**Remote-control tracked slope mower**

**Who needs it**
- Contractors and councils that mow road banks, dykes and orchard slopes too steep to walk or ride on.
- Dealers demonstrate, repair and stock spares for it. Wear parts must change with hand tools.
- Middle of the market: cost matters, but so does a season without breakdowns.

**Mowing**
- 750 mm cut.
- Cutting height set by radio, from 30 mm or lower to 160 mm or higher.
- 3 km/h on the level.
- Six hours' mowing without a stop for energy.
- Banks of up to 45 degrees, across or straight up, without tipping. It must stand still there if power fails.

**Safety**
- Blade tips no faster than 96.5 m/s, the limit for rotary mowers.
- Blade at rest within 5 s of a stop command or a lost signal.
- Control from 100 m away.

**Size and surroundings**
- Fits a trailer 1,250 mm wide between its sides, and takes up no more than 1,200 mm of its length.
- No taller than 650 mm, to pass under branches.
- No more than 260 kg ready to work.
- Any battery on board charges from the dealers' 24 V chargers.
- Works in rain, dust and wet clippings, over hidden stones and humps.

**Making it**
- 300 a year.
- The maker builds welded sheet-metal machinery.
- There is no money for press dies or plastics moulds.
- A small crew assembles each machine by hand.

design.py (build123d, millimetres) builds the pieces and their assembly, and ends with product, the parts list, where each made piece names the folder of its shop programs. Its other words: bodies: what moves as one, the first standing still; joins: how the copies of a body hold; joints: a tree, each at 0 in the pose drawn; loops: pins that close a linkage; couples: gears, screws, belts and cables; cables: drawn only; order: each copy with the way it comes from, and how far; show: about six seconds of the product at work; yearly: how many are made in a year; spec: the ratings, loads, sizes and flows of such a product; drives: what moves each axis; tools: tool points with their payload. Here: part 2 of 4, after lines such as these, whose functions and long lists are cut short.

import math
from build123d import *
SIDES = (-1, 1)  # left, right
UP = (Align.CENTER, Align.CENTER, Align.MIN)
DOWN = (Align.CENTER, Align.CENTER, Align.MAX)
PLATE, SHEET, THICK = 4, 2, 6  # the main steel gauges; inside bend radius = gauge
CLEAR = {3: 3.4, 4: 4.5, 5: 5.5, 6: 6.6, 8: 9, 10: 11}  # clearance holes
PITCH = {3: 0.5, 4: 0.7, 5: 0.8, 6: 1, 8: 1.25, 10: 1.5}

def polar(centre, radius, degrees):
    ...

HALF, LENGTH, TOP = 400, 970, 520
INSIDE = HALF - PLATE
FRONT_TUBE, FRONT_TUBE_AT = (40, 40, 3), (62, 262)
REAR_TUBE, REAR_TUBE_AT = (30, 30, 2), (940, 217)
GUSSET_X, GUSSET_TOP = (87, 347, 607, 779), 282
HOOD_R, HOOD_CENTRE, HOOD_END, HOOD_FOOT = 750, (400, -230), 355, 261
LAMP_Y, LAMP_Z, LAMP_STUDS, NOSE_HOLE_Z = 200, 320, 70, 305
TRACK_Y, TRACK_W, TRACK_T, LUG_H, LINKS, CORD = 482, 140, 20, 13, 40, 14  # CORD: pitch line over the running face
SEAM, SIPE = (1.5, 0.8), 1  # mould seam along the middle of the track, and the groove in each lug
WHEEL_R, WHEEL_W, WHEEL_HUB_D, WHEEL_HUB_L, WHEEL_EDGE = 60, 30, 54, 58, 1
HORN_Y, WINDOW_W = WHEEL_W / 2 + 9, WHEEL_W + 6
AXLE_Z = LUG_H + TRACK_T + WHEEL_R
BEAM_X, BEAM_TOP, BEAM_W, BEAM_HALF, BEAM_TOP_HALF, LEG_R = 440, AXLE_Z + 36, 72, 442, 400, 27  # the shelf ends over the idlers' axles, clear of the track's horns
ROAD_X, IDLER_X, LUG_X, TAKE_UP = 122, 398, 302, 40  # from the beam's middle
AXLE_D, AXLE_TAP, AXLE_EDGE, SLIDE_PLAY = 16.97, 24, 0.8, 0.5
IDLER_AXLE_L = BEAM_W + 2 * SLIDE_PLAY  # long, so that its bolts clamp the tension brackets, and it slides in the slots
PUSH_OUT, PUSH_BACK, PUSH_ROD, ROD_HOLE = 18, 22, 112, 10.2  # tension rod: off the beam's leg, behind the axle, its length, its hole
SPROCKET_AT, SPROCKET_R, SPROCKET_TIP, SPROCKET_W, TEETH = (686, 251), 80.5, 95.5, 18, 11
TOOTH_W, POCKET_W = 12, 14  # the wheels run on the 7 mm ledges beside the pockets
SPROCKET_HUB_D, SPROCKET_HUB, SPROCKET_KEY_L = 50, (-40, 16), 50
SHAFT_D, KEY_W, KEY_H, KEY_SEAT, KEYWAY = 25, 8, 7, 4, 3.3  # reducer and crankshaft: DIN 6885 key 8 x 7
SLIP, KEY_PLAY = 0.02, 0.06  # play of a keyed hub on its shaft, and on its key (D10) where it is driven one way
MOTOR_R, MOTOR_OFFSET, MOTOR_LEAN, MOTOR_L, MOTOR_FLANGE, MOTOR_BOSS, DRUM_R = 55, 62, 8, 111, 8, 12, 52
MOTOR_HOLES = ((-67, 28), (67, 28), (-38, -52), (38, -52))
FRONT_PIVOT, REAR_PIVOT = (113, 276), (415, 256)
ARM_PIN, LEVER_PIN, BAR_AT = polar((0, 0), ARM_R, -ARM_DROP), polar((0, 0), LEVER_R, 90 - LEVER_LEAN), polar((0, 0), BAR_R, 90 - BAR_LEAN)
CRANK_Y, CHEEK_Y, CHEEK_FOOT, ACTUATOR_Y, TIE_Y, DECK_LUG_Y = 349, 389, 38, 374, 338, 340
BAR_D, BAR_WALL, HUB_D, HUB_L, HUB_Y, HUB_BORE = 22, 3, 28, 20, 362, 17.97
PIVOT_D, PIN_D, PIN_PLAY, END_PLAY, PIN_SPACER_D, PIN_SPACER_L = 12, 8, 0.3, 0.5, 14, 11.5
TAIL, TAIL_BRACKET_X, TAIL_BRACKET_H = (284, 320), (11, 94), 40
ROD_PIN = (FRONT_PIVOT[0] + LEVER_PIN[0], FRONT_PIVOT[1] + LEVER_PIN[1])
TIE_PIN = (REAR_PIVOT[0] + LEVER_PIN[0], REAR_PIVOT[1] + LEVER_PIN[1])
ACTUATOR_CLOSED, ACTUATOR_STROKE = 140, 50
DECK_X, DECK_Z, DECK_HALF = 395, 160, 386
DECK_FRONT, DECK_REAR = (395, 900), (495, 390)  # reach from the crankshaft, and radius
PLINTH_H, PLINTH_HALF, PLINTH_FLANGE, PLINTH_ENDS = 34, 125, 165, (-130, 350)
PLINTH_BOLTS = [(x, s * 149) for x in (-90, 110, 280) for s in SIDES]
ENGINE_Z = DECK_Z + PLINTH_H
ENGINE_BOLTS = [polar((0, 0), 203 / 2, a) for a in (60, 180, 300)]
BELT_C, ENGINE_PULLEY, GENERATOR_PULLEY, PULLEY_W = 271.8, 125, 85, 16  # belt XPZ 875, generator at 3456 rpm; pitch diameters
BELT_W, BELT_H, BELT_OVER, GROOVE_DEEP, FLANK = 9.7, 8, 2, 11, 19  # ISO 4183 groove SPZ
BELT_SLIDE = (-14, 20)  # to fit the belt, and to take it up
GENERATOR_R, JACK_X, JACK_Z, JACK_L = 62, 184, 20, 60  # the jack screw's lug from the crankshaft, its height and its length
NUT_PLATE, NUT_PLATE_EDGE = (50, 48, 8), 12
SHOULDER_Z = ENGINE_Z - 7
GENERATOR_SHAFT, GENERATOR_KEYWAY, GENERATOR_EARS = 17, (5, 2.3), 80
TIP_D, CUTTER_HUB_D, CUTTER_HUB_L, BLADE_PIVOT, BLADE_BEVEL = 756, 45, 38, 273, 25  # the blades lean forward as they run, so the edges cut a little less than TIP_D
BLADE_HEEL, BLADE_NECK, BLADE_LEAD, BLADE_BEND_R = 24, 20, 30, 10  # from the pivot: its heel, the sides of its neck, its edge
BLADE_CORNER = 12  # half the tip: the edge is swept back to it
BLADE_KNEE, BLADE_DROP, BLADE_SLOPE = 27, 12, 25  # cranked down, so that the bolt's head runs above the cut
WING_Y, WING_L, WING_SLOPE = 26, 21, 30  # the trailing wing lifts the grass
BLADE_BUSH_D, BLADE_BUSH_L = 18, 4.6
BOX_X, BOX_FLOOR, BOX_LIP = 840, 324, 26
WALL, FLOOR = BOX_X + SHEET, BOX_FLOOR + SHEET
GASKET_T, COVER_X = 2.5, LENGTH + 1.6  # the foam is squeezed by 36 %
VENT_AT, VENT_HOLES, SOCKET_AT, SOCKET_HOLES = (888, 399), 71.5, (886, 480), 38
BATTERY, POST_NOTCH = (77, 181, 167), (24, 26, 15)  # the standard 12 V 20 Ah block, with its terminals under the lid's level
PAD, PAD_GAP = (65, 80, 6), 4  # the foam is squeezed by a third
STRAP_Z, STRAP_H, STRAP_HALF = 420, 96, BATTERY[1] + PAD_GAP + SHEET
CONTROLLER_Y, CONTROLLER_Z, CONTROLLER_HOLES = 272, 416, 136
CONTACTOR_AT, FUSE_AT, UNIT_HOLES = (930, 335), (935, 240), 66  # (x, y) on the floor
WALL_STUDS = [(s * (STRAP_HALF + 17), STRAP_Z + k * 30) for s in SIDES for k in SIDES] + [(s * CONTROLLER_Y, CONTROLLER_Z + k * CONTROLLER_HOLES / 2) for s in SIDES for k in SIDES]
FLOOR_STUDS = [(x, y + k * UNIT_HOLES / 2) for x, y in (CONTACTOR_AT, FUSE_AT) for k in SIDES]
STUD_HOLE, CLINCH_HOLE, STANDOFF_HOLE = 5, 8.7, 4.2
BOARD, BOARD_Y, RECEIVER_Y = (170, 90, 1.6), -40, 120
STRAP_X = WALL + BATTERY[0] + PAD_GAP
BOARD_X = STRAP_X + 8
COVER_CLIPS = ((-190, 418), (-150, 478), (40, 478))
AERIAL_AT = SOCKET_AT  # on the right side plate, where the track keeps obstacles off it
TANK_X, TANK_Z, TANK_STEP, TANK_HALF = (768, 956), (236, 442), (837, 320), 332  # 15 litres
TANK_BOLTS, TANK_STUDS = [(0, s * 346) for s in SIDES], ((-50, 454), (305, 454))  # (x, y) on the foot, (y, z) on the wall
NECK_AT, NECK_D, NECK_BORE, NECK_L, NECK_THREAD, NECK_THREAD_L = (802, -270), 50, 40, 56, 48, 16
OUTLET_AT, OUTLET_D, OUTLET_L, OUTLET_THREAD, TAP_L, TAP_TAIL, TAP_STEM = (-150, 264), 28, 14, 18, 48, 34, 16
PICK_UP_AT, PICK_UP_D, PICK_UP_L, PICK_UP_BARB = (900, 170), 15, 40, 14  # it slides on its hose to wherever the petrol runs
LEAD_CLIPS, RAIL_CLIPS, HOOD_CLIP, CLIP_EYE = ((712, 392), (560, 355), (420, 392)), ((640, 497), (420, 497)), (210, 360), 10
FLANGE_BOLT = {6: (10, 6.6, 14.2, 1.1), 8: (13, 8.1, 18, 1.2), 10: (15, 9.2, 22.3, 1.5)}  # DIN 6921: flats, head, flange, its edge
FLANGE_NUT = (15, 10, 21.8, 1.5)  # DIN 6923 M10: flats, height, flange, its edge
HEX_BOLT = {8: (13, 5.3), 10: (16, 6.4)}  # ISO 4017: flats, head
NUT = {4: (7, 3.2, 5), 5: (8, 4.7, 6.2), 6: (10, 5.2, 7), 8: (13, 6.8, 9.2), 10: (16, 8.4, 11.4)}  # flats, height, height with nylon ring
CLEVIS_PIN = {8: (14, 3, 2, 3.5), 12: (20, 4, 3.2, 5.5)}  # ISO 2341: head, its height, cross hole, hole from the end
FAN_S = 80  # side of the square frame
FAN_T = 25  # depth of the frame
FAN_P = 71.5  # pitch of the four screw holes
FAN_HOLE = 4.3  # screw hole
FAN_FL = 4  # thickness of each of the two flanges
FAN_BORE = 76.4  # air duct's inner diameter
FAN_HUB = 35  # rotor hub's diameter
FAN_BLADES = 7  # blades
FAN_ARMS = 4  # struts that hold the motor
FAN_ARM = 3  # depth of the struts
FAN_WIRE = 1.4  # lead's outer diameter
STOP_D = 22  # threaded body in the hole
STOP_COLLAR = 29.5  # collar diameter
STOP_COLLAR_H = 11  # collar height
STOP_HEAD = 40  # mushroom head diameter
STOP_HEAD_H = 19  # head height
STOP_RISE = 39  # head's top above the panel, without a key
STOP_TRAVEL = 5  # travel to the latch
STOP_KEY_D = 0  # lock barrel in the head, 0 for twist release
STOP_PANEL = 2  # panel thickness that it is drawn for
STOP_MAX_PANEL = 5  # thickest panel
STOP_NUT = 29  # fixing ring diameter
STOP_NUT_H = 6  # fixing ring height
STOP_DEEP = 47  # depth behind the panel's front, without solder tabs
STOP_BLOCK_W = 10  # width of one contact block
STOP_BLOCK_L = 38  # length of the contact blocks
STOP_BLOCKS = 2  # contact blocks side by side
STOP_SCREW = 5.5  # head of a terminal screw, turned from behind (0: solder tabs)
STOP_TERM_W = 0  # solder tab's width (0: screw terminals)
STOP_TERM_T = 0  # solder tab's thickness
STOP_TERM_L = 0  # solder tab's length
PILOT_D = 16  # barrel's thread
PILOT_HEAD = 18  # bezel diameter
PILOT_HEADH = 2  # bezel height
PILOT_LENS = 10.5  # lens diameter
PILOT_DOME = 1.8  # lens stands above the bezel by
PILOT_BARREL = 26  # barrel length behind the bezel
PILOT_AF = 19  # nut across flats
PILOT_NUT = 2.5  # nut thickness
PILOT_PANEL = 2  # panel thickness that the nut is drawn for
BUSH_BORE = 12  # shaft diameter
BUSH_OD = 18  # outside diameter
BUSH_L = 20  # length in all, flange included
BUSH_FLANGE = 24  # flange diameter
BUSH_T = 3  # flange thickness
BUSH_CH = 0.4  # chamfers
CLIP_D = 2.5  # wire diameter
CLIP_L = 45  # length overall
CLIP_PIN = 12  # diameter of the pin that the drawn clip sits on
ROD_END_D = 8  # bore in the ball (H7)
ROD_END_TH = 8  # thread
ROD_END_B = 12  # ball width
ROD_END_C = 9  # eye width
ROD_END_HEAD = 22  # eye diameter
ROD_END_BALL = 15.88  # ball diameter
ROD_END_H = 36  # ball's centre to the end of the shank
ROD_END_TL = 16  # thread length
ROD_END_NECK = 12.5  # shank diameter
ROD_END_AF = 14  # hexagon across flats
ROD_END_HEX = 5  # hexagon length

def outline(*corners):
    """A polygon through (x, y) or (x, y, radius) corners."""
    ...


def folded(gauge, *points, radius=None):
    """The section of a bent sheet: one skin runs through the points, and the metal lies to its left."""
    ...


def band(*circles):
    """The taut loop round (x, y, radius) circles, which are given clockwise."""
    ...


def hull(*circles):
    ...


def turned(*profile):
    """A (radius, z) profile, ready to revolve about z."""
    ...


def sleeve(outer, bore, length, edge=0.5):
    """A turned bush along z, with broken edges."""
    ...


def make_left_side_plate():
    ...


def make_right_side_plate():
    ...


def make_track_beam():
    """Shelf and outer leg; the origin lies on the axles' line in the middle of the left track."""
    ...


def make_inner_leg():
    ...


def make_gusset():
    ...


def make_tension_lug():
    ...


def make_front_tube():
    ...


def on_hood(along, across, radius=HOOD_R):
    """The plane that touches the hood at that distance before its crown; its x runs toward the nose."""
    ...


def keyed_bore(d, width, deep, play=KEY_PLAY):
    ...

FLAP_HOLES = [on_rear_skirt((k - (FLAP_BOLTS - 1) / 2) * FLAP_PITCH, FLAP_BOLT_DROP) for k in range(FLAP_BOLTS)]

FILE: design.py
def make_engine_plinth():
    """Carries engine and generator, and shuts the belt in."""
    (front, rear), bend = PLINTH_ENDS, 2 * PLATE
    with BuildPart() as plinth:
        with BuildSketch(Plane.YZ.offset(front + bend + 2)):
            add(folded(PLATE, (PLINTH_FLANGE, PLATE), (PLINTH_HALF, PLATE), (PLINTH_HALF, PLINTH_H), (-PLINTH_HALF, PLINTH_H), (-PLINTH_HALF, PLATE), (-PLINTH_FLANGE, PLATE)))
        extrude(amount=rear - front - 2 * bend - 4)
        with BuildSketch(Plane.XZ):
            add(folded(PLATE, (rear, 2), (rear, PLINTH_H), (front, PLINTH_H), (front, 2)))
        extrude(amount=PLINTH_HALF - bend - 2, both=True)
        with BuildSketch():
            Circle(25.25)  # pilot of the engine
            with Locations(*ENGINE_BOLTS, *PLINTH_BOLTS):
                Circle(CLEAR[8] / 2)
            with Locations((BELT_C + sum(BELT_SLIDE) / 2, 0)):  # the generator slides to tension the belt
                SlotCenterToCenter(BELT_SLIDE[1] - BELT_SLIDE[0], 36.5)
                with GridLocations(0, 2 * GENERATOR_EARS, 1, 2):
                    SlotCenterToCenter(BELT_SLIDE[1] - BELT_SLIDE[0], CLEAR[8])
        extrude(amount=PLINTH_H, mode=Mode.SUBTRACT)
    return plinth.part


def make_jack_lug():
    """The origin is its screw, on the face toward the engine."""
    with BuildPart() as lug:
        with BuildSketch(Plane.YZ):
            add(outline((-22, -JACK_Z), (22, -JACK_Z), (12, 12, 10), (-12, 12, 10)))
            Circle(4, mode=Mode.SUBTRACT)  # tapped M8
        extrude(amount=THICK)
    return lug.part


def make_nut_plate():
    """Bridges a slot of the plinth, whose wall toward +y keeps it from turning; the origin is its bolt."""
    length, width, height = NUT_PLATE
    with BuildPart() as plate:
        with Locations((0, width / 2 - NUT_PLATE_EDGE, 0)):
            Box(length, width, height, align=DOWN)
        Hole(4)  # tapped M8
    return plate.part


def pulley(pitch_d, bore):
    """One groove for a narrow V-belt, centred on z = 0."""
    top, half = pitch_d / 2 + BELT_OVER, PULLEY_W / 2
    root = BELT_W / 2 - GROOVE_DEEP * math.tan(math.radians(FLANK))
    with BuildPart() as wheel:
        revolve(turned((0, -half), (top - 0.5, -half), (top, 0.5 - half), (top, -BELT_W / 2), (top - GROOVE_DEEP, -root), (top - GROOVE_DEEP, root), (top, BELT_W / 2), (top, half - 0.5), (top - 0.5, half), (0, half)))
        extrude(bore, amount=half, both=True, mode=Mode.SUBTRACT)
    return wheel.part


def make_engine_pulley():
    return pulley(ENGINE_PULLEY, keyed_bore(SHAFT_D + SLIP, KEY_W, KEYWAY))


def make_generator_pulley():
    return pulley(GENERATOR_PULLEY, keyed_bore(GENERATOR_SHAFT + SLIP, *GENERATOR_KEYWAY))


def make_cutter_hub():
    with BuildPart() as hub:
        add(sleeve(CUTTER_HUB_D, SHAFT_D + 0.1, CUTTER_HUB_L))
        extrude(keyed_bore(SHAFT_D + 0.1, KEY_W, KEYWAY), amount=CUTTER_HUB_L, mode=Mode.SUBTRACT)
    return hub.part


def make_cutter_bar():
    with BuildPart() as bar:
        with BuildSketch():
            for way in SIDES:
                add(hull((0, 0, 45), (way * BLADE_PIVOT, 0, 26)))
            Circle(5.25, mode=Mode.SUBTRACT)
            with GridLocations(2 * BLADE_PIVOT, 0, 2, 1):
                Circle(5, mode=Mode.SUBTRACT)  # tapped M10
        extrude(amount=THICK)
    return bar.part


BLADE_REACH, WING_TIP = TIP_D / 2 - BLADE_PIVOT, polar((WING_Y, 0), WING_L, WING_SLOPE)  # tip and wing stay inside the tips' circle, however the blade swings
BLADE_TIP, WING_END = (math.floor(math.sqrt(BLADE_REACH ** 2 - y ** 2)) for y in (BLADE_CORNER, WING_TIP[0]))
BLADE_FOOT = BLADE_KNEE + BLADE_DROP / math.tan(math.radians(BLADE_SLOPE))
BLADE_FLAT = math.ceil(BLADE_FOOT + 4)  # edge and wing begin here
BLADE_EDGE = ((BLADE_FLAT + 6, -BLADE_LEAD), (BLADE_TIP, -BLADE_CORNER))


def blade_blank():
    """The origin lies under the pivot, at the level of the cut; the edge leads toward -y."""
    with BuildPart() as blank:
        with BuildSketch(Plane.XZ):
            add(folded(PLATE, (-BLADE_HEEL, BLADE_DROP), (BLADE_KNEE, BLADE_DROP), (BLADE_FOOT, 0), (BLADE_FLAT, 0), radius=BLADE_BEND_R))
        extrude(amount=BLADE_NECK, both=True)
        fillet(blank.edges().filter_by(Axis.Z).group_by(Axis.X)[0], 14)
        with BuildSketch():
            add(outline((BLADE_FLAT, -BLADE_NECK), *BLADE_EDGE, (BLADE_TIP, BLADE_CORNER), (WING_END, BLADE_NECK), (BLADE_FLAT, BLADE_NECK)))
        extrude(amount=PLATE)
        with BuildSketch(Plane.YZ.offset(BLADE_FLAT)):  # the wing lifts the grass, and throws the clippings out
            add(folded(PLATE, (BLADE_NECK, 0), (WING_Y, 0), WING_TIP, radius=BLADE_BEND_R))
        extrude(amount=WING_END - BLADE_FLAT)
        Hole((BLADE_BUSH_D + 0.5) / 2)
    return blank.part


def make_blade():
    """A swinging blade; it can turn right round under the bar."""
    run, (start, end) = PLATE / math.tan(math.radians(BLADE_BEVEL)), map(Vector, BLADE_EDGE)
    with BuildPart() as blade:
        add(blade_blank())
        with BuildSketch(Plane(start, x_dir=Vector(0, 0, 1).cross(end - start), z_dir=end - start)):
            add(outline((0, 0), (0, PLATE), (run, PLATE)))
        extrude(amount=BLADE_TIP, both=True, mode=Mode.SUBTRACT)
    return blade.part


def make_blade_bush():
    return sleeve(BLADE_BUSH_D, 10.2, BLADE_BUSH_L, 0.3)


# ---- Bought units

TRACK_WHEELS = ((BEAM_X - IDLER_X, AXLE_Z, WHEEL_R), (*SPROCKET_AT, SPROCKET_R), (BEAM_X + IDLER_X, AXLE_Z, WHEEL_R))
SPROCKET_TURN = 70  # degrees from +x to the tooth that stands deepest in the track


def make_track():
    """Endless rubber track with steel cores, guide horns and two staggered rows of lugs; z runs across it."""
    cord = band(*[(x, z, r + CORD) for x, z, r in TRACK_WHEELS])
    first = cord.param_at_point(polar(SPROCKET_AT, SPROCKET_R + CORD, SPROCKET_TURN))

    def link(k):
        """x along the track, y across, z outward from the running face."""
        at, way = cord.position_at((first + k / LINKS) % 1), cord.tangent_at((first + k / LINKS) % 1)
        out = Vector(0, 0, 1).cross(way)
        return Plane(at - out * CORD, x_dir=way, z_dir=out).location

    quarter = [(0, 15), (8, 23), (13, 18), (4.5, 7)]
    half = quarter + [(u, -v) for u, v in quarter[:0:-1]]
    shape = half + [(-u, -v) for u, v in half]
    lug = Solid.make_loft([Wire.make_polygon([(u * along, v * over, z) for u, v in shape]) for along, over, z in ((1.6, 1.3, TRACK_T - 5), (1, 1, TRACK_T + LUG_H))], True)
    lug -= Solid.make_box(SIPE, TRACK_W, SIPE, Plane((-SIPE / 2, -TRACK_W / 2, TRACK_T + LUG_H - SIPE)))
    horn = Solid.make_loft([Wire.make_polygon([(u * a, v * b, z) for u, v in ((-1, -1), (1, -1), (1, 1), (-1, 1))]) for a, b, z in ((12, 8, 2), (5, 4.5, -20))], True)
    edge, start = TRACK_W / 2, cord.edges()[0]
    flank = [(HORN_Y + 9, 0), (edge, 11), (edge, TRACK_T - 2), (edge - 2, TRACK_T), (SEAM[0] / 2, TRACK_T), (SEAM[0] / 2, TRACK_T + SEAM[1])]
    section = outline(*flank, *[(-u, v) for u, v in flank[::-1]])
    with BuildPart() as track:
        way = start.tangent_at(0)
        sweep(Plane(start.position_at(0) - Vector(0, 0, 1).cross(way) * CORD, x_dir=(0, 0, -1), z_dir=way) * section, path=cord, is_frenet=False)
        add([link(k + 0.25 * side) * Pos(0, side * 37) * lug for k in range(LINKS) for side in SIDES] + [link(k + 0.5) * Pos(0, side * HORN_Y) * horn for k in range(LINKS) for side in SIDES])
        with Locations(*[link(k) for k in range(LINKS)]):
            Box(32, POCKET_W, 34, mode=Mode.SUBTRACT)  # pockets for the sprocket's teeth
        split(bisect_by=Plane.XZ, keep=Keep.BOTTOM)  # the lugs flatten on the ground
    return track.part


def key_seat(d, width, deep, length, z):
    """The room of a round-ended key in a shaft along z."""
    with BuildPart() as seat:
        with BuildSketch(Plane((d / 2 - deep, 0, z), x_dir=(0, 0, 1), z_dir=(1, 0, 0))):
            SlotOverall(length, width)
        extrude(amount=deep + 1)
    return seat.part


def make_key(width, height, length):
    with BuildPart() as key:
        with BuildSketch(Plane((0, 0, 0), x_dir=(0, 0, 1), z_dir=(1, 0, 0))):
            SlotOverall(length, width)
        extrude(amount=height)
    return key.part


def make_gearmotor_gearbox():
    """The origin is the output axis on the flange's face; the motor lies toward +y."""
    with BuildPart() as gearbox:
        with BuildSketch():
            a, b, c, d = MOTOR_HOLES
            add(hull((*a, 11), (0, MOTOR_OFFSET, MOTOR_R + 4), (*b, 11), (*d, 11), (*c, 11)))
        extrude(amount=-MOTOR_FLANGE)
        with Locations(*MOTOR_HOLES):
            Cylinder(8, MOTOR_BOSS, align=DOWN)
            Hole(4)
        extrude(hull((0, 0, DRUM_R), (0, MOTOR_OFFSET, MOTOR_R)), amount=13)
        chamfer(gearbox.edges().group_by(Axis.Z)[-1], 1.5)
        revolve(turned((0, 0), (DRUM_R - 2, 0), (DRUM_R - 2, 42, 6), (24, 44), (0, 44)))
        with Locations((0, 0, 44)):
            Hole(15.05, 32)
        with Locations((0, MOTOR_OFFSET, 13)), PolarLocations(44, 3, start_angle=30, angular_range=180):
            Hole(3.5, 2)
    return gearbox.part


def make_gearmotor_can():
    with BuildPart() as can, Locations((0, MOTOR_OFFSET, -MOTOR_FLANGE)):
        Cylinder(MOTOR_R - 1, MOTOR_L - MOTOR_FLANGE - 16, align=DOWN)
    return can.part


def make_gearmotor_end_bell():
    """Covers the Hall sensors and the spring brake, and takes the lead."""
    with BuildPart() as bell:
        with Locations((0, MOTOR_OFFSET, -MOTOR_L)):
            Cylinder(MOTOR_R, 16, align=UP)
            chamfer(bell.edges().group_by(Axis.Z)[0], 3)
            with PolarLocations(34, 8):
                Box(24, 12, 6, mode=Mode.SUBTRACT)
    return bell.part


SHAFT_END = TRACK_Y - INSIDE + SPROCKET_HUB[1] - 2
SPROCKET_KEY = SHAFT_END - 2 - SPROCKET_KEY_L / 2


def make_gearmotor_shaft():
    with BuildPart() as shaft:
        shoulder = TRACK_Y - INSIDE + SPROCKET_HUB[0]
        revolve(turned((0, 12.2), (15, 12.2), (15, 44.2), (16, 44.2), (16, shoulder), (SHAFT_D / 2, shoulder), (SHAFT_D / 2, SHAFT_END - 1), (SHAFT_D / 2 - 1, SHAFT_END), (0, SHAFT_END)))
        add(key_seat(SHAFT_D, KEY_W, KEY_SEAT, SPROCKET_KEY_L, SPROCKET_KEY), mode=Mode.SUBTRACT)
        with Locations((0, 0, SHAFT_END)):
            Hole(5, 26)
    return shaft.part


def make_actuator_case():
    """The origin is the tail pin; the rod leaves along +x, and the motor lies above."""
    with BuildPart() as case:
        with BuildSketch(Plane.YZ.offset(-9)):
            Circle(10)
        extrude(amount=20)
        with BuildSketch(Plane.YZ.offset(11)):  # gear case
            add(hull((-14, -14, 5), (0, 42, 19.5), (14, -14, 5)))
        extrude(amount=22)
        with BuildSketch(Plane.YZ.offset(33)), Locations((0, 42)):
            Circle(19)
        extrude(amount=80)
        chamfer(case.edges().group_by(Axis.X)[-1], 1)
        with BuildSketch(Plane.YZ.offset(113)), Locations((0, 28), (0, 56)):
            Circle(2.2)
        extrude(amount=1)
        with BuildSketch(Plane.YZ.offset(33)):  # extruded tube
            RectangleRounded(34, 34, 5)
            with GridLocations(34, 14, 2, 2), Locations((0, 0)):
                Circle(2, mode=Mode.SUBTRACT)
            Circle(10.05, mode=Mode.SUBTRACT)
        extrude(amount=83)
        with Locations(Plane.XZ):
            Hole(PIN_D / 2 + 0.1)
    return case.part


def make_actuator_cap():
    with BuildPart() as cap:
        with BuildSketch(Plane.YZ.offset(116)):
            RectangleRounded(35, 35, 6)
            Circle(10.05, mode=Mode.SUBTRACT)
        extrude(amount=5)
        with BuildSketch(Plane.YZ.offset(121)), GridLocations(24, 24, 2, 2):
            Circle(2.5)
        extrude(amount=1.5)
    return cap.part


def make_actuator_rod():
    """The origin is its pin."""
    with BuildPart() as rod:
        with BuildSketch(Plane.YZ.offset(9)):
            Circle(10)
        extrude(amount=33 - ACTUATOR_CLOSED - 9)
        chamfer(rod.edges().group_by(Axis.X)[-1], 1.5)
        with Locations(Plane.XZ):
            Hole(PIN_D / 2 + 0.1)
    return rod.part


SOLENOID_AT, SOLENOID_R, BRAKE_AT, BRAKE_BOX = (94, 112), 17, (92, 40), 36


def make_engine_block():
    """The origin is the crankshaft on the mounting face; the cylinder points forward."""
    with BuildPart() as block:
        revolve(turned((0, -6), (25, -6), (25, 0), (80, 0), (90, 22, 6), (90, 125), (0, 125)))
        with Locations(*ENGINE_BOLTS):
            Cylinder(14, 26, align=UP)
            Cylinder(4, 20, align=UP, mode=Mode.SUBTRACT)
        with BuildSketch(Plane.YZ.offset(-70)), Locations((0, 76)):
            Circle(40)
        extrude(amount=-115)
        with Locations((-138, 0, 76)), GridLocations(11, 0, 8, 1):  # cooling fins
            Box(3, 108, 94)
        with BuildSketch(Plane.YZ.offset(-185)), Locations((0, 76)):  # head
            RectangleRounded(104, 92, 12)
        extrude(amount=-30)
        with BuildSketch(Plane.YZ.offset(-215)), Locations((0, 76)):  # rocker cover
            RectangleRounded(80, 72, 16)
        extrude(amount=-26, taper=10)
        with BuildSketch(Plane.XZ.offset(50)), Locations((-195, 80)):  # inlet and carburettor with its bowl
            Circle(17)
        extrude(amount=75)
        with Locations((-195, -95, 70)):
            Cylinder(22, 38, align=DOWN)
        with Locations((-195, -95, 95)):  # automatic choke
            Box(34, 30, 20, align=UP)
        with Locations((55, 100, 125)):  # starter motor
            Cylinder(28, 92, align=DOWN)
        with Locations((*SOLENOID_AT, 125)):  # its solenoid
            Cylinder(SOLENOID_R, 62, align=DOWN)
        with Locations((*BRAKE_AT, 125)):  # the coil that holds the flywheel brake off, with the plug for solenoid, ignition and brake
            Box(BRAKE_BOX, BRAKE_BOX, 40, align=DOWN)
        with Locations((-20, -98, 60)):  # pulse fuel pump
            Box(44, 24, 44)
        with Locations((0, 0, -6)):
            Cylinder(15.05, 60, align=UP, mode=Mode.SUBTRACT)
    return block.part


def make_engine_shroud():
    with BuildPart() as shroud:
        with BuildSketch(Plane.XY.offset(125)):
            add(hull((0, 0, 135), (-150, 0, 70)))
        extrude(amount=75)
        fillet(shroud.edges().group_by(Axis.Z)[-1], 28)
        revolve(turned((0, 199), (94, 199), (80, 242, 12), (0, 242)))  # recoil cover
        with Locations((0, 0, 242)), PolarLocations(54, 24):
            Box(30, 5, 10, mode=Mode.SUBTRACT)
        with BuildSketch(Plane.XZ.offset(125)), Locations((-100, 118)):  # air cleaner
            RectangleRounded(240, 130, 20)
        extrude(amount=52)
        with Locations((108, -82, 130)):  # dipstick
            Cylinder(11, 70, align=UP)
    return shroud.part


def make_engine_muffler():
    with BuildPart() as muffler:
        with BuildSketch(Plane.XZ.offset(-52)), Locations((-200, 76)):
            Circle(13)
        extrude(amount=-25)
        with BuildSketch(Plane.XZ.offset(-75)), Locations((-165, 72)):
            RectangleRounded(140, 92, 24)
        extrude(amount=-72)
        with BuildSketch(Plane.XZ.offset(-147)), Locations((-165, 72)), GridLocations(16, 0, 7, 1):
            SlotOverall(56, 7, rotation=90)
        extrude(amount=3, mode=Mode.SUBTRACT)
    return muffler.part


CRANK_END, CRANK_KEY, CRANK_KEY_L = -58, -30, 40


def make_engine_crankshaft():
    with BuildPart() as shaft:
        revolve(turned((0, 53.8), (15, 53.8), (15, -6.2), (16, -6.2), (16, -7), (SHAFT_D / 2, -7), (SHAFT_D / 2, CRANK_END + 1), (SHAFT_D / 2 - 1, CRANK_END), (0, CRANK_END)))
        add(key_seat(SHAFT_D, KEY_W, KEY_SEAT, CRANK_KEY_L, CRANK_KEY), mode=Mode.SUBTRACT)
        with Locations((0, 0, CRANK_END)):
            Cylinder(5, 36, align=UP, mode=Mode.SUBTRACT)
    return shaft.part


def make_generator_case():
    with BuildPart() as case:
        with BuildSketch():
            for way in SIDES:
                add(hull((0, 0, 64), (0, way * GENERATOR_EARS, 14)))
            with GridLocations(0, 2 * GENERATOR_EARS, 1, 2):
                Circle(CLEAR[8] / 2, mode=Mode.SUBTRACT)
        extrude(amount=10)
        revolve(turned((0, -6), (18, -6), (18, 0), (GENERATOR_R, 0), (GENERATOR_R, 118, 12), (0, 118)))
        with Locations((0, 0, 118)), PolarLocations(36, 16):
            Box(24, 4, 8, mode=Mode.SUBTRACT)
        with Locations((0, GENERATOR_R, 85)):  # rectifier, regulator and terminals
            Box(44, 16, 34)
        with Locations((0, 0, -6)):
            Cylinder(10.05, 50, align=UP, mode=Mode.SUBTRACT)
    return case.part


def make_generator_shaft():
    r, end = GENERATOR_SHAFT / 2, -6 - PULLEY_W
    with BuildPart() as shaft:
        revolve(turned((0, 43.8), (10, 43.8), (10, -6.2), (12, -6.2), (12, -7), (r, -7), (r, end + 0.5), (r - 0.5, end), (0, end)))
        add(key_seat(GENERATOR_SHAFT, 5, 3, 12, -14.5), mode=Mode.SUBTRACT)
        with Locations((0, 0, end)):
            Cylinder(3, 18, align=UP, mode=Mode.SUBTRACT)
    return shaft.part


def make_belt():
    path = band((0, 0, ENGINE_PULLEY / 2), (BELT_C, 0, GENERATOR_PULLEY / 2))
    start, low = path.edges()[0], BELT_W / 2 - BELT_H * math.tan(math.radians(FLANK))
    section = outline((-BELT_W / 2, BELT_OVER), (-low, BELT_OVER - BELT_H), (low, BELT_OVER - BELT_H), (BELT_W / 2, BELT_OVER))
    with BuildPart() as belt:
        sweep(Plane(start.position_at(0), x_dir=(0, 0, -1), z_dir=start.tangent_at(0)) * section, path=path)
    return belt.part


def make_lamp_base():
    with BuildPart() as base:
        with BuildSketch():
            RectangleRounded(120, 68, 17)
        extrude(amount=5)
        chamfer(base.edges().group_by(Axis.Z)[-1], 1)
        with GridLocations(LAMP_STUDS, 0, 2, 1):
            Cylinder(2.5, 12, align=DOWN)
        Cylinder(4, 5, align=DOWN)
    return base.part


def make_lamp_rim():
    with BuildPart() as rim:
        with BuildSketch(Plane.XY.offset(5)):
            RectangleRounded(111, 59, 14)
            RectangleRounded(92, 41, 7, mode=Mode.SUBTRACT)
        extrude(amount=12)
        fillet(rim.faces().sort_by(Axis.Z)[-1].outer_wire().edges(), 3)
    return rim.part


def make_lamp_lens():
    with BuildPart() as lens:
        with BuildSketch(Plane.XY.offset(5)):
            RectangleRounded(92, 41, 7)
        extrude(amount=10)
        with BuildSketch(Plane.YZ), Locations((0, 11)), GridLocations(12.5, 0, 3, 1):
            Circle(5.8)
        extrude(amount=42, both=True)
    return lens.part


def make_vent():
    with BuildPart() as vent:
        with BuildSketch():
            RectangleRounded(88, 86, 4)
            RectangleRounded(72, 64, 3, mode=Mode.SUBTRACT)
            with GridLocations(VENT_HOLES, VENT_HOLES, 2, 2):
                Circle(CLEAR[4] / 2, mode=Mode.SUBTRACT)
        extrude(amount=3)
        with Locations((0, 0, 1.5)), GridLocations(0, 4, 1, 15):  # the gauze
            Box(73, 1.8, 1)
    return vent.part


def make_charging_socket():
    with BuildPart() as socket:
        with BuildSketch():
            add(hull((-SOCKET_HOLES / 2, 0, 6), (0, 0, 15)))
            add(hull((SOCKET_HOLES / 2, 0, 6), (0, 0, 15)))
            with GridLocations(SOCKET_HOLES, 0, 2, 1):
                Circle(CLEAR[4] / 2, mode=Mode.SUBTRACT)
        extrude(amount=3)
        Cylinder(11, 26, align=DOWN)
        with BuildSketch(Plane.XY.offset(3)):  # sprung flap
            RectangleRounded(27, 30, 5)
        extrude(amount=9, taper=5)
        with Locations(Location((0, 15, 8), (0, 90, 0))):
            Cylinder(3.5, 26)
    return socket.part


LOCK_D, LOCK_Z = 18, (2, 19)  # the lock's barrel


def make_fuel_cap():
    """The origin is the neck's rim."""
    with BuildPart() as cap:
        revolve(turned((NECK_THREAD / 2, -15), (33, -15), (33, 2, 3), (27, 6), (26, 17, 3), (0, 17), (0, 0), (NECK_THREAD / 2, 0)))
        with Locations((0, 0, -15)), PolarLocations(35, 12):
            Cylinder(4, 24, align=UP, mode=Mode.SUBTRACT)
        with Locations((0, 0, LOCK_Z[0])):
            Cylinder(LOCK_D / 2 + 0.15, LOCK_Z[1], align=UP, mode=Mode.SUBTRACT)
        Cylinder(13, 22, align=DOWN)  # valves: they let air in and vapour out, but shut against petrol
    return cap.part


def make_fuel_cap_keys():
    """The lock's barrel with one key in it, and the spare on its ring."""
    with BuildPart() as keys:
        with BuildSketch(Plane.XZ):
            with Locations((0, LOCK_Z[1])):
                Rectangle(8, 8, align=(Align.CENTER, Align.MIN))
            with Locations((0, 40)):
                RectangleRounded(25, 28, 5)
            with Locations((0, 49)):
                SlotOverall(10, 3.5, mode=Mode.SUBTRACT)
        extrude(amount=3, both=True)
        with Locations((0, 0, LOCK_Z[0])):
            Cylinder(LOCK_D / 2, LOCK_Z[1] - LOCK_Z[0], align=UP)
        with Locations(Location((0, -8, 41), (0, 90, 0))):
            Torus(11, 0.8)
        with BuildSketch(Plane((0, -14, 32), x_dir=(1, 0, 0), z_dir=(0, -0.62, 0.78))):
            with Locations((0, -9)):
                RectangleRounded(24, 26, 5)
            with Locations((0, -20)):
                Rectangle(7, 30, align=(Align.CENTER, Align.MAX))
        extrude(amount=2, both=True)
    return keys.part


BATTERY_POSTS = ((BATTERY[0] - POST_NOTCH[0]) / 2, (BATTERY[1] - POST_NOTCH[1]) / 2)


def make_battery():
    with BuildPart() as battery:
        with BuildSketch():
            RectangleRounded(*BATTERY[:2], 4)
        extrude(amount=BATTERY[2])
        fillet(battery.edges().filter_by(Plane.XY), 2.5)
        with Locations(*[(BATTERY_POSTS[0], side * BATTERY_POSTS[1], BATTERY[2] - POST_NOTCH[2]) for side in SIDES]):
            Box(*POST_NOTCH, align=UP, mode=Mode.SUBTRACT)
            Box(2, 12, POST_NOTCH[2] - 2, align=UP)  # flag terminals
    return battery.part


def make_battery_pad():
    """Drawn at its free thickness."""
    with BuildPart() as pad:
        Box(*PAD, align=UP)
    return pad.part


def make_track_controller():
    """The origin is the middle of its base; y is its length."""
    with BuildPart() as controller:
        with BuildSketch():
            RectangleRounded(84, CONTROLLER_HOLES + 16, 4)
            with GridLocations(0, CONTROLLER_HOLES, 1, 2):
                Circle(CLEAR[5] / 2, mode=Mode.SUBTRACT)
        extrude(amount=2)
        Box(84, 112, 38, align=UP)
        with Locations((0, 18, 38)), GridLocations(9, 0, 9, 1):
            Box(5, 80, 12, mode=Mode.SUBTRACT)
        with Locations((0, -38, 38)):  # terminals: supply, phases, Hall sensors, brake, command
            Box(76, 24, 10, align=UP)
    return controller.part


def make_contactor():
    with BuildPart() as contactor:
        with BuildSketch():
            SlotCenterToCenter(UNIT_HOLES, 16, rotation=90)
            with GridLocations(0, UNIT_HOLES, 1, 2):
                Circle(CLEAR[5] / 2, mode=Mode.SUBTRACT)
        extrude(amount=2)
        Cylinder(21, 50, align=UP)
        with Locations((0, 0, 50)), GridLocations(0, 22, 1, 2):
            Cylinder(5, 12, align=UP)
    return contactor.part


def make_fuse_holder():
    with BuildPart() as holder:
        with BuildSketch():
            RectangleRounded(26, UNIT_HOLES + 14, 4)
            with GridLocations(0, UNIT_HOLES, 1, 2):
                Circle(CLEAR[5] / 2, mode=Mode.SUBTRACT)
        extrude(amount=2)
        Box(26, 46, 24, align=UP)
    return holder.part


def make_receiver():
    with BuildPart() as receiver:
        Box(47, 26, 15, align=UP)
        fillet(receiver.edges().filter_by(Axis.Z), 2)
    return receiver.part


def make_aerial():
    with BuildPart() as aerial:
        revolve(turned((0, -10), (3.175, -10), (3.175, 0), (5.5, 0), (5.5, 12), (4, 48, 3), (0, 48)))
    return aerial.part


def make_gauge():
    with BuildPart() as gauge:
        Box(48, 29, 2, align=UP)
        Box(45, 26, 20, align=DOWN)
        with Locations((0, 0, 2)):
            Box(36, 16, 1, mode=Mode.SUBTRACT)
        with BuildSketch(Plane.XZ):  # spring catches
            for way in SIDES:
                add(outline((way * 22, -SHEET), (way * 23.3, -SHEET), (way * 22, -12)))
        extrude(amount=5, both=True)
    return gauge.part


def make_gland(d, flats, cable):
    with BuildPart() as gland:
        with BuildSketch():
            RegularPolygon(flats / 2, 6, major_radius=False)
        extrude(amount=6)
        revolve(turned((0, -9), (d / 2, -9), (d / 2, 8), (flats / 2, 8), (flats / 2, d + 2, d / 4), (0, d + 2)))
        Hole(cable / 2)
    return gland.part


# ---- Standard parts

def make_flange_bolt(d, length):
    flats, head, flange, edge = FLANGE_BOLT[d]
    with BuildPart() as bolt:
        with BuildSketch():
            RegularPolygon(flats / 2, 6, major_radius=False)
        extrude(amount=head)
        revolve(turned((0, -length), (d / 2 - 0.7 * PITCH[d], -length), (d / 2, PITCH[d] - length), (d / 2, 0), (flange / 2, 0), (flange / 2, edge), (flats / 2 - 0.5, edge + 0.22 * (flange - flats)), (0, edge + 0.22 * (flange - flats))))
    return bolt.part


def make_hex_bolt(d, length):
    flats, head = HEX_BOLT[d]
    with BuildPart() as bolt:
        with BuildSketch():
            RegularPolygon(flats / 2, 6, major_radius=False)
        extrude(amount=head)
        Cylinder(d / 2, length, align=DOWN)
    return bolt.part


def make_pan_screw(d, length):
    head, height = {3: (5.6, 2.4), 4: (8, 3.1)}[d]
    with BuildPart() as screw:
        revolve(turned((0, -length), (d / 2, -length), (d / 2, 0), (head / 2, 0), (head / 2, height, height / 2), (0, height)))
        with Locations((0, 0, height)), PolarLocations(0, 2, angular_range=180):
            Box(head / 2, d / 5, height, mode=Mode.SUBTRACT)
    return screw.part


def hex_nut(d, flats, height, ring=0):
    with BuildPart() as nut:
        with BuildSketch():
            RegularPolygon(flats / 2, 6, major_radius=False)
        extrude(amount=height)
        if ring:
            Cylinder(0.46 * flats, ring, align=UP)
        Hole(d / 2)
    return nut.part


def make_nut(d):
    return hex_nut(d, *NUT[d][:2])


def make_flange_nut():
    flats, height, flange, edge = FLANGE_NUT
    with BuildPart() as nut:
        add(hex_nut(10, flats, height))
        revolve(turned((5, 0), (flange / 2, 0), (flange / 2, edge), (flats / 2 - 0.5, 2 * edge), (5, 2 * edge)))
    return nut.part


def make_lock_nut(d):
    return hex_nut(d, *NUT[d])


def make_clevis_pin(d, length):
    head, height, hole, end = CLEVIS_PIN[d]
    with BuildPart() as pin:
        revolve(turned((0, -length), (d / 2 - 1, -length), (d / 2, 2 - length), (d / 2, 0), (head / 2, 0), (head / 2, height - 1), (head / 2 - 1, height), (0, height)))
        with Locations(Location((0, 0, end - length), (90, 0, 0))):
            Hole(hole / 2)
    return pin.part


def make_split_pin(d):
    """ISO 1234, opened, for a clevis pin of that size along z; its eye lies toward +y."""
    r = CLEVIS_PIN[d][2] / 2 - 0.15
    with BuildPart() as pin:
        with Locations(Rot(X=90)):
            Cylinder(r, d + 2 * r + 1)
        with Locations((0, d / 2 + 2 * r, 0)):
            Torus(1.5 * r, r / 2)
        for way in SIDES:
            with BuildSketch(Plane((0, -d / 2 - r, 0), z_dir=(way, -0.4, 0))):
                Circle(0.6 * r)
            extrude(amount=d / 2 + 1)
    return pin.part


def make_clinch_nut():
    with BuildPart() as nut:
        revolve(turned((3, -0.9), (CLINCH_HOLE / 2, -0.9), (CLINCH_HOLE / 2, 0), (5.5, 0), (5.5, 4), (3, 4)))
    return nut.part


def make_rod(d, length, align):
    with BuildPart() as rod:
        Cylinder(d / 2, length, align=align)
    return rod.part


def make_fan_frame():
    with BuildPart() as frame:
        with BuildSketch(Plane.XY, Plane.XY.offset(FAN_T - FAN_FL)):
            RectangleRounded(FAN_S, FAN_S, (FAN_S - FAN_P) * 0.42)
        extrude(amount=FAN_FL)
        with Locations((0, 0, FAN_T / 2)):
            Cylinder(FAN_S / 2 - 0.2, FAN_T)
            Cylinder(FAN_BORE / 2, FAN_T, mode=Mode.SUBTRACT)
        with Locations((0, 0, FAN_ARM / 2)):
            Cylinder(FAN_HUB / 2, FAN_ARM)  # motor's base, with the circuit board inside
        reach = (FAN_BORE + 1 - FAN_HUB) / 2 + 1
        for k in range(FAN_ARMS):
            with Locations(Location((0, 0, 0), (0, 0, 360 / FAN_ARMS * k - 90)) * Location((FAN_HUB / 2 - 1 + reach / 2, 0, FAN_ARM / 2))):
                Box(reach, 2 * FAN_WIRE + 1.4, FAN_ARM)
        with Locations(*[(x, y, FAN_T / 2) for x in (-FAN_P / 2, FAN_P / 2) for y in (-FAN_P / 2, FAN_P / 2)]):
            Cylinder(FAN_HOLE / 2, FAN_T, mode=Mode.SUBTRACT)
        with Locations((0, -FAN_HUB / 2 + 1 - FAN_S / 2, FAN_WIRE / 2)):
            Box(2 * FAN_WIRE + 0.1, FAN_S, FAN_WIRE + 0.1, mode=Mode.SUBTRACT)  # the leads' channel, out through the flange
    return frame.part


def make_fan_rotor():
    low, high = FAN_ARM + 0.4, FAN_T - 0.5
    tall, tip = high - low - 0.8, FAN_BORE / 2 - 0.012 * FAN_S - 0.1
    with BuildPart() as blade:
        for r, lean in ((FAN_HUB / 2 - 0.6, 48), (tip + 2, 28)):
            c, s = math.cos(math.radians(lean)), math.sin(math.radians(lean))
            half = tall / s / 2 * 0.94
            with BuildSketch(Plane((r, 0, (low + high) / 2), (0, c, s), (1, 0, 0))):
                with BuildLine():
                    ThreePointArc((-half, 0), (0, half * 0.14 + 0.5 + FAN_S / 150), (half, 0))
                    ThreePointArc((half, 0), (0, half * 0.14), (-half, 0))
                make_face()
        loft()
        with Locations((0, 0, (low + high) / 2)):
            Cylinder(tip, high - low, mode=Mode.INTERSECT)
    with BuildPart() as rotor:
        with Locations((0, 0, (low + high) / 2)):
            Cylinder(FAN_HUB / 2, high - low)
        fillet(rotor.edges().group_by(Axis.Z)[-1], FAN_HUB * 0.04)
        for k in range(FAN_BLADES):
            add(blade.part.rotate(Axis.Z, 360 / FAN_BLADES * k))
    return rotor.part

def make_stop_body():
    with BuildPart() as body:
        Cylinder(STOP_COLLAR / 2, STOP_COLLAR_H, align=(Align.CENTER, Align.CENTER, Align.MIN))
        fillet(body.edges().group_by(Axis.Z)[-1], 1.2)
        Cylinder(STOP_D / 2, STOP_MAX_PANEL + STOP_NUT_H + 2, rotation=(180, 0, 0), align=(Align.CENTER, Align.CENTER, Align.MIN))
        with Locations((0, 0, STOP_COLLAR_H)):
            Cylinder(0.41 * STOP_D + 0.15, 2 * STOP_TRAVEL + 2, mode=Mode.SUBTRACT)  # the head's stem slides here
    return body.part


def make_stop_head():
    with BuildPart() as head:
        with Locations((0, 0, STOP_RISE - STOP_HEAD_H / 2)):
            Cylinder(STOP_HEAD / 2, STOP_HEAD_H)
        fillet(head.edges().group_by(Axis.Z)[-1], 0.5 * STOP_HEAD_H)
        fillet(head.edges().group_by(Axis.Z)[0], 1.5)
        with Locations((0, 0, STOP_COLLAR_H - 0.8)):
            Cylinder(0.41 * STOP_D, STOP_RISE - STOP_COLLAR_H - 2, align=(Align.CENTER, Align.CENTER, Align.MIN))
        if STOP_KEY_D:
            with Locations((0, 0, STOP_RISE - 1)):
                Cylinder(STOP_KEY_D / 2, 5, align=(Align.CENTER, Align.CENTER, Align.MIN))
            with Locations((0, 0, STOP_RISE + 4)):
                Box(2, 0.55 * STOP_KEY_D, 6, mode=Mode.SUBTRACT)  # keyway
        else:
            with BuildSketch(Plane.XY.offset(STOP_RISE)):  # arrows that show the way to turn
                for a in (0, 120, 240):
                    SlotArc(CenterArc((0, 0), 0.19 * STOP_HEAD, a, 60), 0.035 * STOP_HEAD)
                    with Locations(Location((0.19 * STOP_HEAD * math.cos(math.radians(a)), 0.19 * STOP_HEAD * math.sin(math.radians(a)), 0), (0, 0, a + 30))):
                        RegularPolygon(0.07 * STOP_HEAD, 3)
            extrude(amount=-0.7, mode=Mode.SUBTRACT)
    return head.part


def make_stop_nut():
    with BuildPart() as nut:
        with Locations((0, 0, -STOP_PANEL - STOP_NUT_H / 2)):
            Cylinder(STOP_NUT / 2, STOP_NUT_H)
            with PolarLocations(STOP_NUT / 2, 12):
                Cylinder(0.05 * STOP_NUT, STOP_NUT_H, mode=Mode.SUBTRACT)
            Cylinder(STOP_D / 2, STOP_NUT_H, mode=Mode.SUBTRACT)
    return nut.part


def make_stop_contacts():
    top = -STOP_MAX_PANEL - STOP_NUT_H - 2
    with BuildPart() as contacts:
        with Locations((0, 0, top - 3)):
            Box(STOP_COLLAR, STOP_COLLAR, 6)  # coupling on the body's end
        fillet(contacts.edges().filter_by(Axis.Z), 2)
        with Locations((0, 0, (top - 6 - STOP_DEEP) / 2)):
            with GridLocations(STOP_BLOCK_W, 0, STOP_BLOCKS, 1):
                Box(STOP_BLOCK_W - 0.3, STOP_BLOCK_L, STOP_DEEP + top - 6)
        if STOP_SCREW:
            with GridLocations(STOP_BLOCK_W, STOP_BLOCK_L, STOP_BLOCKS, 2):
                with Locations((0, 0, 8 - STOP_DEEP)):
                    Box(4.5, 12, 4.5, mode=Mode.SUBTRACT)  # the wire goes in at the block's end
            with GridLocations(STOP_BLOCK_W, STOP_BLOCK_L - 10, STOP_BLOCKS, 2):
                with Locations((0, 0, -STOP_DEEP)):
                    Cylinder(STOP_SCREW / 2 + 0.5, 6, mode=Mode.SUBTRACT)
                with Locations((0, 0, 2.2 - STOP_DEEP)):
                    Cylinder(STOP_SCREW / 2, 2.4)  # terminal screw, sunk
                with Locations((0, 0, 1 - STOP_DEEP)):
                    Box(STOP_SCREW, 1, 1.6, mode=Mode.SUBTRACT)
        else:
            with Locations((0, 0, -STOP_DEEP - STOP_TERM_L / 2)):
                with GridLocations(STOP_BLOCK_W, STOP_BLOCK_L - 1.6 * STOP_TERM_W, STOP_BLOCKS, 2):
                    Box(STOP_TERM_W, STOP_TERM_T, STOP_TERM_L)
    return contacts.part


def make_main_switch_body():
    with BuildPart() as body:
        revolve(turned((0, -32), (11, -32), (11, 0), (15, 0), (15, 7.5), (13.5, 9), (9.65, 9), (9.65, 2), (0, 2)))
        with Locations((0, 11.5, 0)):
            Box(3, 2.4, 0.8 * SHEET, align=DOWN)  # lug that sits in the hole's notch
        with Locations((0, 0, -32)), GridLocations(10, 0, 2, 1):
            Box(0.8, 6.3, 8, align=DOWN)  # spade terminals
    return body.part


def make_main_switch_key():
    with BuildPart() as key:
        with Locations((0, 0, 2)):
            Cylinder(9.5, 8.5, align=UP)
        chamfer(key.edges().group_by(Axis.Z)[-1], 0.6)
        with BuildSketch(Plane.YZ):
            with Locations((0, 16)):
                Rectangle(8, 14)
            with Locations((0, 32)):
                RectangleRounded(24, 20, 7)
            with Locations((0, 37)):
                Circle(2.5, mode=Mode.SUBTRACT)
        extrude(amount=1, both=True)
    return key.part


def make_pilot_bezel():
    with BuildPart() as bezel:
        Cylinder(PILOT_HEAD / 2, PILOT_HEADH, align=(Align.CENTER, Align.CENTER, Align.MIN))
        chamfer(bezel.edges().group_by(Axis.Z)[-1], 0.35 * PILOT_HEADH)
        Cylinder(PILOT_D / 2, PILOT_BARREL, align=(Align.CENTER, Align.CENTER, Align.MAX))
        chamfer(bezel.edges().group_by(Axis.Z)[0], 0.4)
        with Locations((0, 0, PILOT_HEADH)):
            Cylinder(PILOT_LENS / 2, PILOT_HEADH + 2, align=(Align.CENTER, Align.CENTER, Align.MAX), mode=Mode.SUBTRACT)
    return bezel.part


def make_pilot_lens():
    with BuildPart() as lens:
        with Locations((0, 0, -2)):
            Cylinder(PILOT_LENS / 2 - 0.03, PILOT_HEADH + PILOT_DOME + 2, align=(Align.CENTER, Align.CENTER, Align.MIN))
        fillet(lens.edges().group_by(Axis.Z)[-1], 0.95 * PILOT_DOME)
    return lens.part


def make_pilot_nut():
    with BuildPart() as nut:
        with BuildSketch(Plane.XY.offset(-PILOT_PANEL - PILOT_NUT)):
            RegularPolygon(PILOT_AF / 2, 6, major_radius=False)
            Circle(PILOT_D / 2 + 0.03, mode=Mode.SUBTRACT)
        extrude(amount=PILOT_NUT)
    return nut.part


def make_fuel_tap():
    """The origin is its seat; the pick-up's hose goes on its tail, inside the tank."""
    r = OUTLET_THREAD / 2
    with BuildPart() as tap:
        with BuildSketch():
            RegularPolygon(12, 6, major_radius=False)
        extrude(amount=6)
        with Locations((0, 0, 6)):
            Box(18, 18, 20, align=UP)
        barbs = [point for z in (30, 36, 42) for point in ((4, z), (4.5, z))]
        revolve(turned((0, -TAP_TAIL), (3, -TAP_TAIL), (3.6, 6 - TAP_TAIL), (3.1, 6 - TAP_TAIL), (3.1, -14), (r - 1, -14), (r, -13), (r, -1.5), (r - 1, -1.5), (r - 1, 26), (4, 26), *barbs, (3.9, TAP_L), (0, TAP_L)))
        Hole(2.2)
        with Locations(Plane.XZ.offset(-9)), Locations((0, TAP_STEM)):
            Cylinder(3.05, 4, align=UP, mode=Mode.SUBTRACT)
    return tap.part


def make_fuel_pick_up():
    """A weight with a strainer at its nose; it passes through the outlet boss. The barb points to -z."""
    r = PICK_UP_D / 2
    with BuildPart() as weight:
        revolve(turned((0, -PICK_UP_BARB), (3, -PICK_UP_BARB), (3.6, 6 - PICK_UP_BARB), (3.1, 6 - PICK_UP_BARB), (3.1, 0), (r, 0, 2), (r, PICK_UP_L, 4), (0, PICK_UP_L)))
        with Locations((0, 0, PICK_UP_L - 6)):
            Cylinder(2.2, PICK_UP_L + PICK_UP_BARB, align=DOWN, mode=Mode.SUBTRACT)
            with PolarLocations(0, 2, angular_range=180):
                Box(PICK_UP_D, 3, 10, align=DOWN, mode=Mode.SUBTRACT)  # the gauze
    return weight.part


def make_fuel_tap_lever():
    with BuildPart() as lever:
        with BuildSketch(Plane.XZ.offset(-5.1)), Locations((0, TAP_STEM)):
            Circle(3)
        extrude(amount=-6)
        with BuildSketch(Plane.XZ.offset(-11)):
            add(hull((0, TAP_STEM, 6), (0, TAP_STEM + 26, 3.5)))
        extrude(amount=-5)
    return lever.part


def make_cable_clip():
    """The cable runs along x."""
    with BuildPart() as clip:
        Box(20, 20, 2, align=UP)
        with BuildSketch(Plane.YZ):
            Rectangle(6, CLIP_EYE, align=(Align.CENTER, Align.MIN))
            with Locations((0, CLIP_EYE)):
                Circle(5)
                Circle(3.5, mode=Mode.SUBTRACT)
        extrude(amount=3, both=True)
    return clip.part


def make_crank_bush():
    with BuildPart() as bush:
        with Locations((0, 0, BUSH_T - BUSH_L)):
            Cylinder(BUSH_OD / 2, BUSH_L, align=(Align.CENTER, Align.CENTER, Align.MIN))
        Cylinder(BUSH_FLANGE / 2, BUSH_T, align=(Align.CENTER, Align.CENTER, Align.MIN))
        Cylinder(BUSH_BORE / 2, 3 * BUSH_L, mode=Mode.SUBTRACT)
        rims = bush.edges().filter_by(GeomType.CIRCLE).group_by(Axis.Z)
        chamfer(rims[0] + rims[-1], BUSH_CH)
    return bush.part


def make_spring_clip():
    grip = (CLIP_PIN + CLIP_D) / 2 + 0.05  # the wire's middle, round the pin
    loop, bend = 2.4 * CLIP_D, 2 * CLIP_D
    # the bends before and behind the pin have their centres at (-x, y) and (x, y); the loop's is at (back, loop)
    y = 3.2 * CLIP_D
    x = math.sqrt((grip + bend) ** 2 - y ** 2)
    back = -x - math.sqrt((bend + loop) ** 2 - (y - loop) ** 2)
    f, g = loop / (loop + bend), grip / (grip + bend)
    tip = CLIP_L + back - loop - CLIP_D / 2
    with BuildPart() as clip:
        with BuildLine() as wire:
            Line((tip, 0), (back, 0))
            a = TangentArc((back, 0), (back + f * (-x - back), loop + f * (y - loop)), tangent=(-1, 0))
            b = TangentArc(a @ 1, (-g * x, g * y), tangent=a % 1)
            c = TangentArc(b @ 1, (g * x, g * y), tangent=b % 1)
            TangentArc(c @ 1, (x + 0.77 * bend, y - 0.64 * bend), tangent=c % 1)  # the lip
        with BuildSketch(Plane((tip, 0, 0), z_dir=(-1, 0, 0))):
            Circle(CLIP_D / 2)
        sweep(path=wire.line)
        chamfer(clip.faces().filter_by(Plane.YZ).sort_by(Axis.X)[-1].edges(), 0.2 * CLIP_D)
    return clip.part


def make_rod_end_body():
    with BuildPart() as body:
        with Locations(Location((0, 0, 0), (90, 0, 0))):
            Cylinder(ROD_END_HEAD / 2, ROD_END_C)
        fillet(body.edges().filter_by(GeomType.CIRCLE), ROD_END_C * 0.15)
        with Locations((0, 0, -ROD_END_H)):
            Cylinder(ROD_END_NECK / 2, ROD_END_H - ROD_END_BALL / 4 - ROD_END_HEAD / 4, align=(Align.CENTER, Align.CENTER, Align.MIN))
        with BuildSketch(Plane.XY.offset(-ROD_END_H)):
            RegularPolygon(ROD_END_AF / 2, 6, major_radius=False)
        extrude(amount=ROD_END_HEX)
        with Locations((0, 0, -ROD_END_H)):
            Cylinder(ROD_END_TH / 2, ROD_END_TL, align=(Align.CENTER, Align.CENTER, Align.MIN), mode=Mode.SUBTRACT)  # tapped
        with Locations(Location((0, ROD_END_C / 2, 0), (90, 0, 0)), Location((0, -ROD_END_C / 2, 0), (90, 0, 0))):
            Cylinder(ROD_END_BALL * 0.35 + ROD_END_HEAD * 0.15, ROD_END_C * 0.1, mode=Mode.SUBTRACT)  # the race lies a little below the eye's faces
        Sphere(ROD_END_BALL / 2 + 0.03, mode=Mode.SUBTRACT)
    return body.part


def make_rod_end_ball():
    with BuildPart() as ball:
        Sphere(ROD_END_BALL / 2)
        Box(ROD_END_BALL, ROD_END_B, ROD_END_BALL, mode=Mode.INTERSECT)
        with Locations(Location((0, 0, 0), (90, 0, 0))):
            Cylinder(ROD_END_D / 2, ROD_END_B, mode=Mode.SUBTRACT)
    return ball.part


# ---- Places

def facing(at, way, x_dir=None):
    """Stands a piece at a point with its z along way."""
    return Location(Plane(at, x_dir=x_dir or ((0, 1, 0) if abs(Vector(way).X) > 0.9 else (1, 0, 0)), z_dir=way))


def spot(at, y):
    return at[0], y, at[1]


def across(at, side, y, out=1, turn=0):
    """At (x, z), y from the middle on that side, with z pointing outward."""
    return facing(spot(at, side * y), (0, side * out, 0), spot(polar((0, 0), 1, turn), 0))


def arm_pin(pivot):
    return pivot[0] + ARM_PIN[0], pivot[1] + ARM_PIN[1]


def toward(start, end, y):
    """x runs from start to end, and z lies above."""
    way = (Vector(spot(end, y)) - Vector(spot(start, y))).normalized()
    return Location(Plane(spot(start, y), x_dir=way, z_dir=way.cross(Vector(0, math.copysign(1, way.X), 0))))


def panel(at, x=COVER_X + SHEET, way=1):
    return facing((x, *at), (way, 0, 0), (0, way, 0))


WHEELS = [(side, BEAM_X + x) for side in SIDES for x in (-IDLER_X, -ROAD_X, ROAD_X, IDLER_X)]
WHEEL_FACES = [(facing((x, side * TRACK_Y, AXLE_Z), (0, face, 0)), abs(x - BEAM_X) == IDLER_X) for side, x in WHEELS for face in SIDES]
ADJUSTERS = [(side, end, face) for side in SIDES for end in SIDES for face in SIDES]
BRACKETS = [facing((BEAM_X + end * IDLER_X, side * TRACK_Y + face * IDLER_AXLE_L / 2, AXLE_Z), (0, 0, -end * face), (-end, 0, 0)) for side, end, face in ADJUSTERS]
LUG_AT = IDLER_X - LUG_X
NUT_RUN = LUG_AT - THICK / 2 - FLANGE_NUT[1] - PUSH_BACK - PLATE
PIVOTS = [(pivot, side) for pivot in (FRONT_PIVOT, REAR_PIVOT) for side in SIDES]
MOTORS = [facing(spot(SPROCKET_AT, side * INSIDE), (0, side, 0), spot(polar((0, 0), -side, -MOTOR_LEAN), 0)) for side in SIDES]
SHAFTS = [across(SPROCKET_AT, side, INSIDE, turn=SPROCKET_TURN) for side in SIDES]
ACTUATORS = [toward(TAIL, ROD_PIN, side * ACTUATOR_Y) for side in SIDES]
ROD_EYE = math.dist(TAIL, ROD_PIN)
TIES = [toward(ROD_PIN, TIE_PIN, side * TIE_Y) for side in SIDES]
TIE_SPAN = math.dist(ROD_PIN, TIE_PIN)
TIE_ENDS = [tie * Pos(at, 0, 0) * Rot(Y=turn) for tie in TIES for at, turn in ((0, -90), (TIE_SPAN, 90))]
CRANK_FACE = CRANK_Y + THICK / 2
# Clevis pins: place of the head, length, and how far from the head the washer begins
BIG_PINS = [(across(pivot, side, HALF, turn=90), 70, HALF - HUB_Y + HUB_L + 0.2) for pivot, side in PIVOTS] + [(across(arm_pin(pivot), side, CRANK_FACE + END_PLAY, turn=90), 26, CRANK_FACE + END_PLAY - DECK_LUG_Y + THICK / 2) for pivot, side in PIVOTS]
SMALL_PINS = [(across(at, side, y), length, y - behind) for at, y, length, behind in
              ((ROD_PIN, CHEEK_Y, 65, TIE_Y - ROD_END_B / 2), (TIE_PIN, CRANK_FACE, 28, TIE_Y - ROD_END_B / 2), (TAIL, HALF, 50, ACTUATOR_Y - 12 - PLATE)) for side in SIDES]
DECK, ENGINE = Pos(DECK_X, 0, DECK_Z), Pos(DECK_X, 0, ENGINE_Z)
GENERATOR = ENGINE * Pos(BELT_C, 0, 0)
REAR_SKIRT = DECK * Pos(DECK_REAR[0] - DECK_REAR[1], 0, -PLATE)
FLAP_FIXINGS = [REAR_SKIRT * hole for hole in FLAP_HOLES]
JACK = ENGINE * Pos(JACK_X, 0, JACK_Z)
CUTTER = Pos(DECK_X, 0, 0) * Rot(Z=90)
BLADES = [CUTTER * Rot(Z=turn) * Pos(BLADE_PIVOT, 0, 0) for turn in (0, 180)]
BELT_Z = SHOULDER_Z - PULLEY_W / 2
LAMPS = [facing((0, side * LAMP_Y, LAMP_Z), (-1, 0, 0), (0, -1, 0)) for side in SIDES]
VENTS = [across(VENT_AT, side, HALF) for side in SIDES]
VENT_SCREWS = [Pos(u * VENT_HOLES / 2, v * VENT_HOLES / 2) for u in SIDES for v in SIDES]
SOCKET = across(SOCKET_AT, -1, HALF)
FAN = facing(spot(VENT_AT, FAN_T - INSIDE), (0, -1, 0), (0, 0, 1))
STUDS = [panel(at, BOX_X) for at in WALL_STUDS] + [Pos(*at, BOX_FLOOR) for at in FLOOR_STUDS] + [panel(at, WALL, -1) for at in TANK_STUDS]
BOARD_PLACE = panel((BOARD_Y, STRAP_Z), BOARD_X)
CAP = Pos(*NECK_AT, TANK_Z[1] + NECK_L) * Rot(Z=-60)
TANK_FOOT = Pos(REAR_TUBE_AT[0], 0, TANK_Z[0] - PLATE)
OVER = Rot(X=180)
TAP = panel(OUTLET_AT, TANK_X[0] - OUTLET_L - 1.5, -1) * Rot(Z=90)
PICK_UP = panel((PICK_UP_AT[1], TANK_Z[0] + SHEET + PICK_UP_D / 2), PICK_UP_AT[0])
AERIAL = across(AERIAL_AT, 1, HALF)
CLIPS = ([across(at, side, INSIDE, -1, 180) for side in SIDES for at in LEAD_CLIPS] + [across(at, 1, INSIDE, -1, 180) for at in RAIL_CLIPS]
         + [on_hood(*HOOD_CLIP, HOOD_R - SHEET - 0.05).location * OVER, facing((SHEET, 0, LAMP_Z), (1, 0, 0), (0, -1, 0))]
         + [panel(COVER_CLIPS[0], COVER_X, -1)] + [panel(at, COVER_X, -1) * Rot(Z=180) for at in COVER_CLIPS[1:]])
BATTERY_X = WALL + BATTERY[0] / 2
PADS = [place for side in SIDES for place in (panel((side * BATTERY[1] / 2, STRAP_Z), STRAP_X, -1), across((BATTERY_X, STRAP_Z), side, STRAP_HALF - SHEET, -1))]


def stack(shape, places):
    return [place * shape for place in places]


def lifted(places, z, turn=Location()):
    return [place * Pos(0, 0, z) * turn for place in places]


if __name__ == "__main__":
    assembly = Compound(children=[
        Pos(0, -HALF, 0) * make_left_side_plate(),  # Left side plate-1
        Pos(0, HALF, 0) * make_right_side_plate(),  # Right side plate-1
        *stack(make_track_beam(), [Pos(BEAM_X, side * TRACK_Y, AXLE_Z) * Rot(Z=90 + side * 90) for side in SIDES]),  # Track beam
        *stack(make_inner_leg(), [Pos(BEAM_X, side * (TRACK_Y - (BEAM_W - PLATE) / 2), AXLE_Z) for side in SIDES]),  # Inner leg
        *stack(make_gusset(), [Pos(x, side * HALF, BEAM_TOP) * Rot(Z=90 - side * 90) for side in SIDES for x in GUSSET_X]),  # Gusset
        *stack(make_tension_lug(), [place * Pos(LUG_AT, -SLIDE_PLAY, 0) for place in BRACKETS]),  # Tension lug
        Pos(spot(FRONT_TUBE_AT, 0)) * make_front_tube(),  # Front tube-1
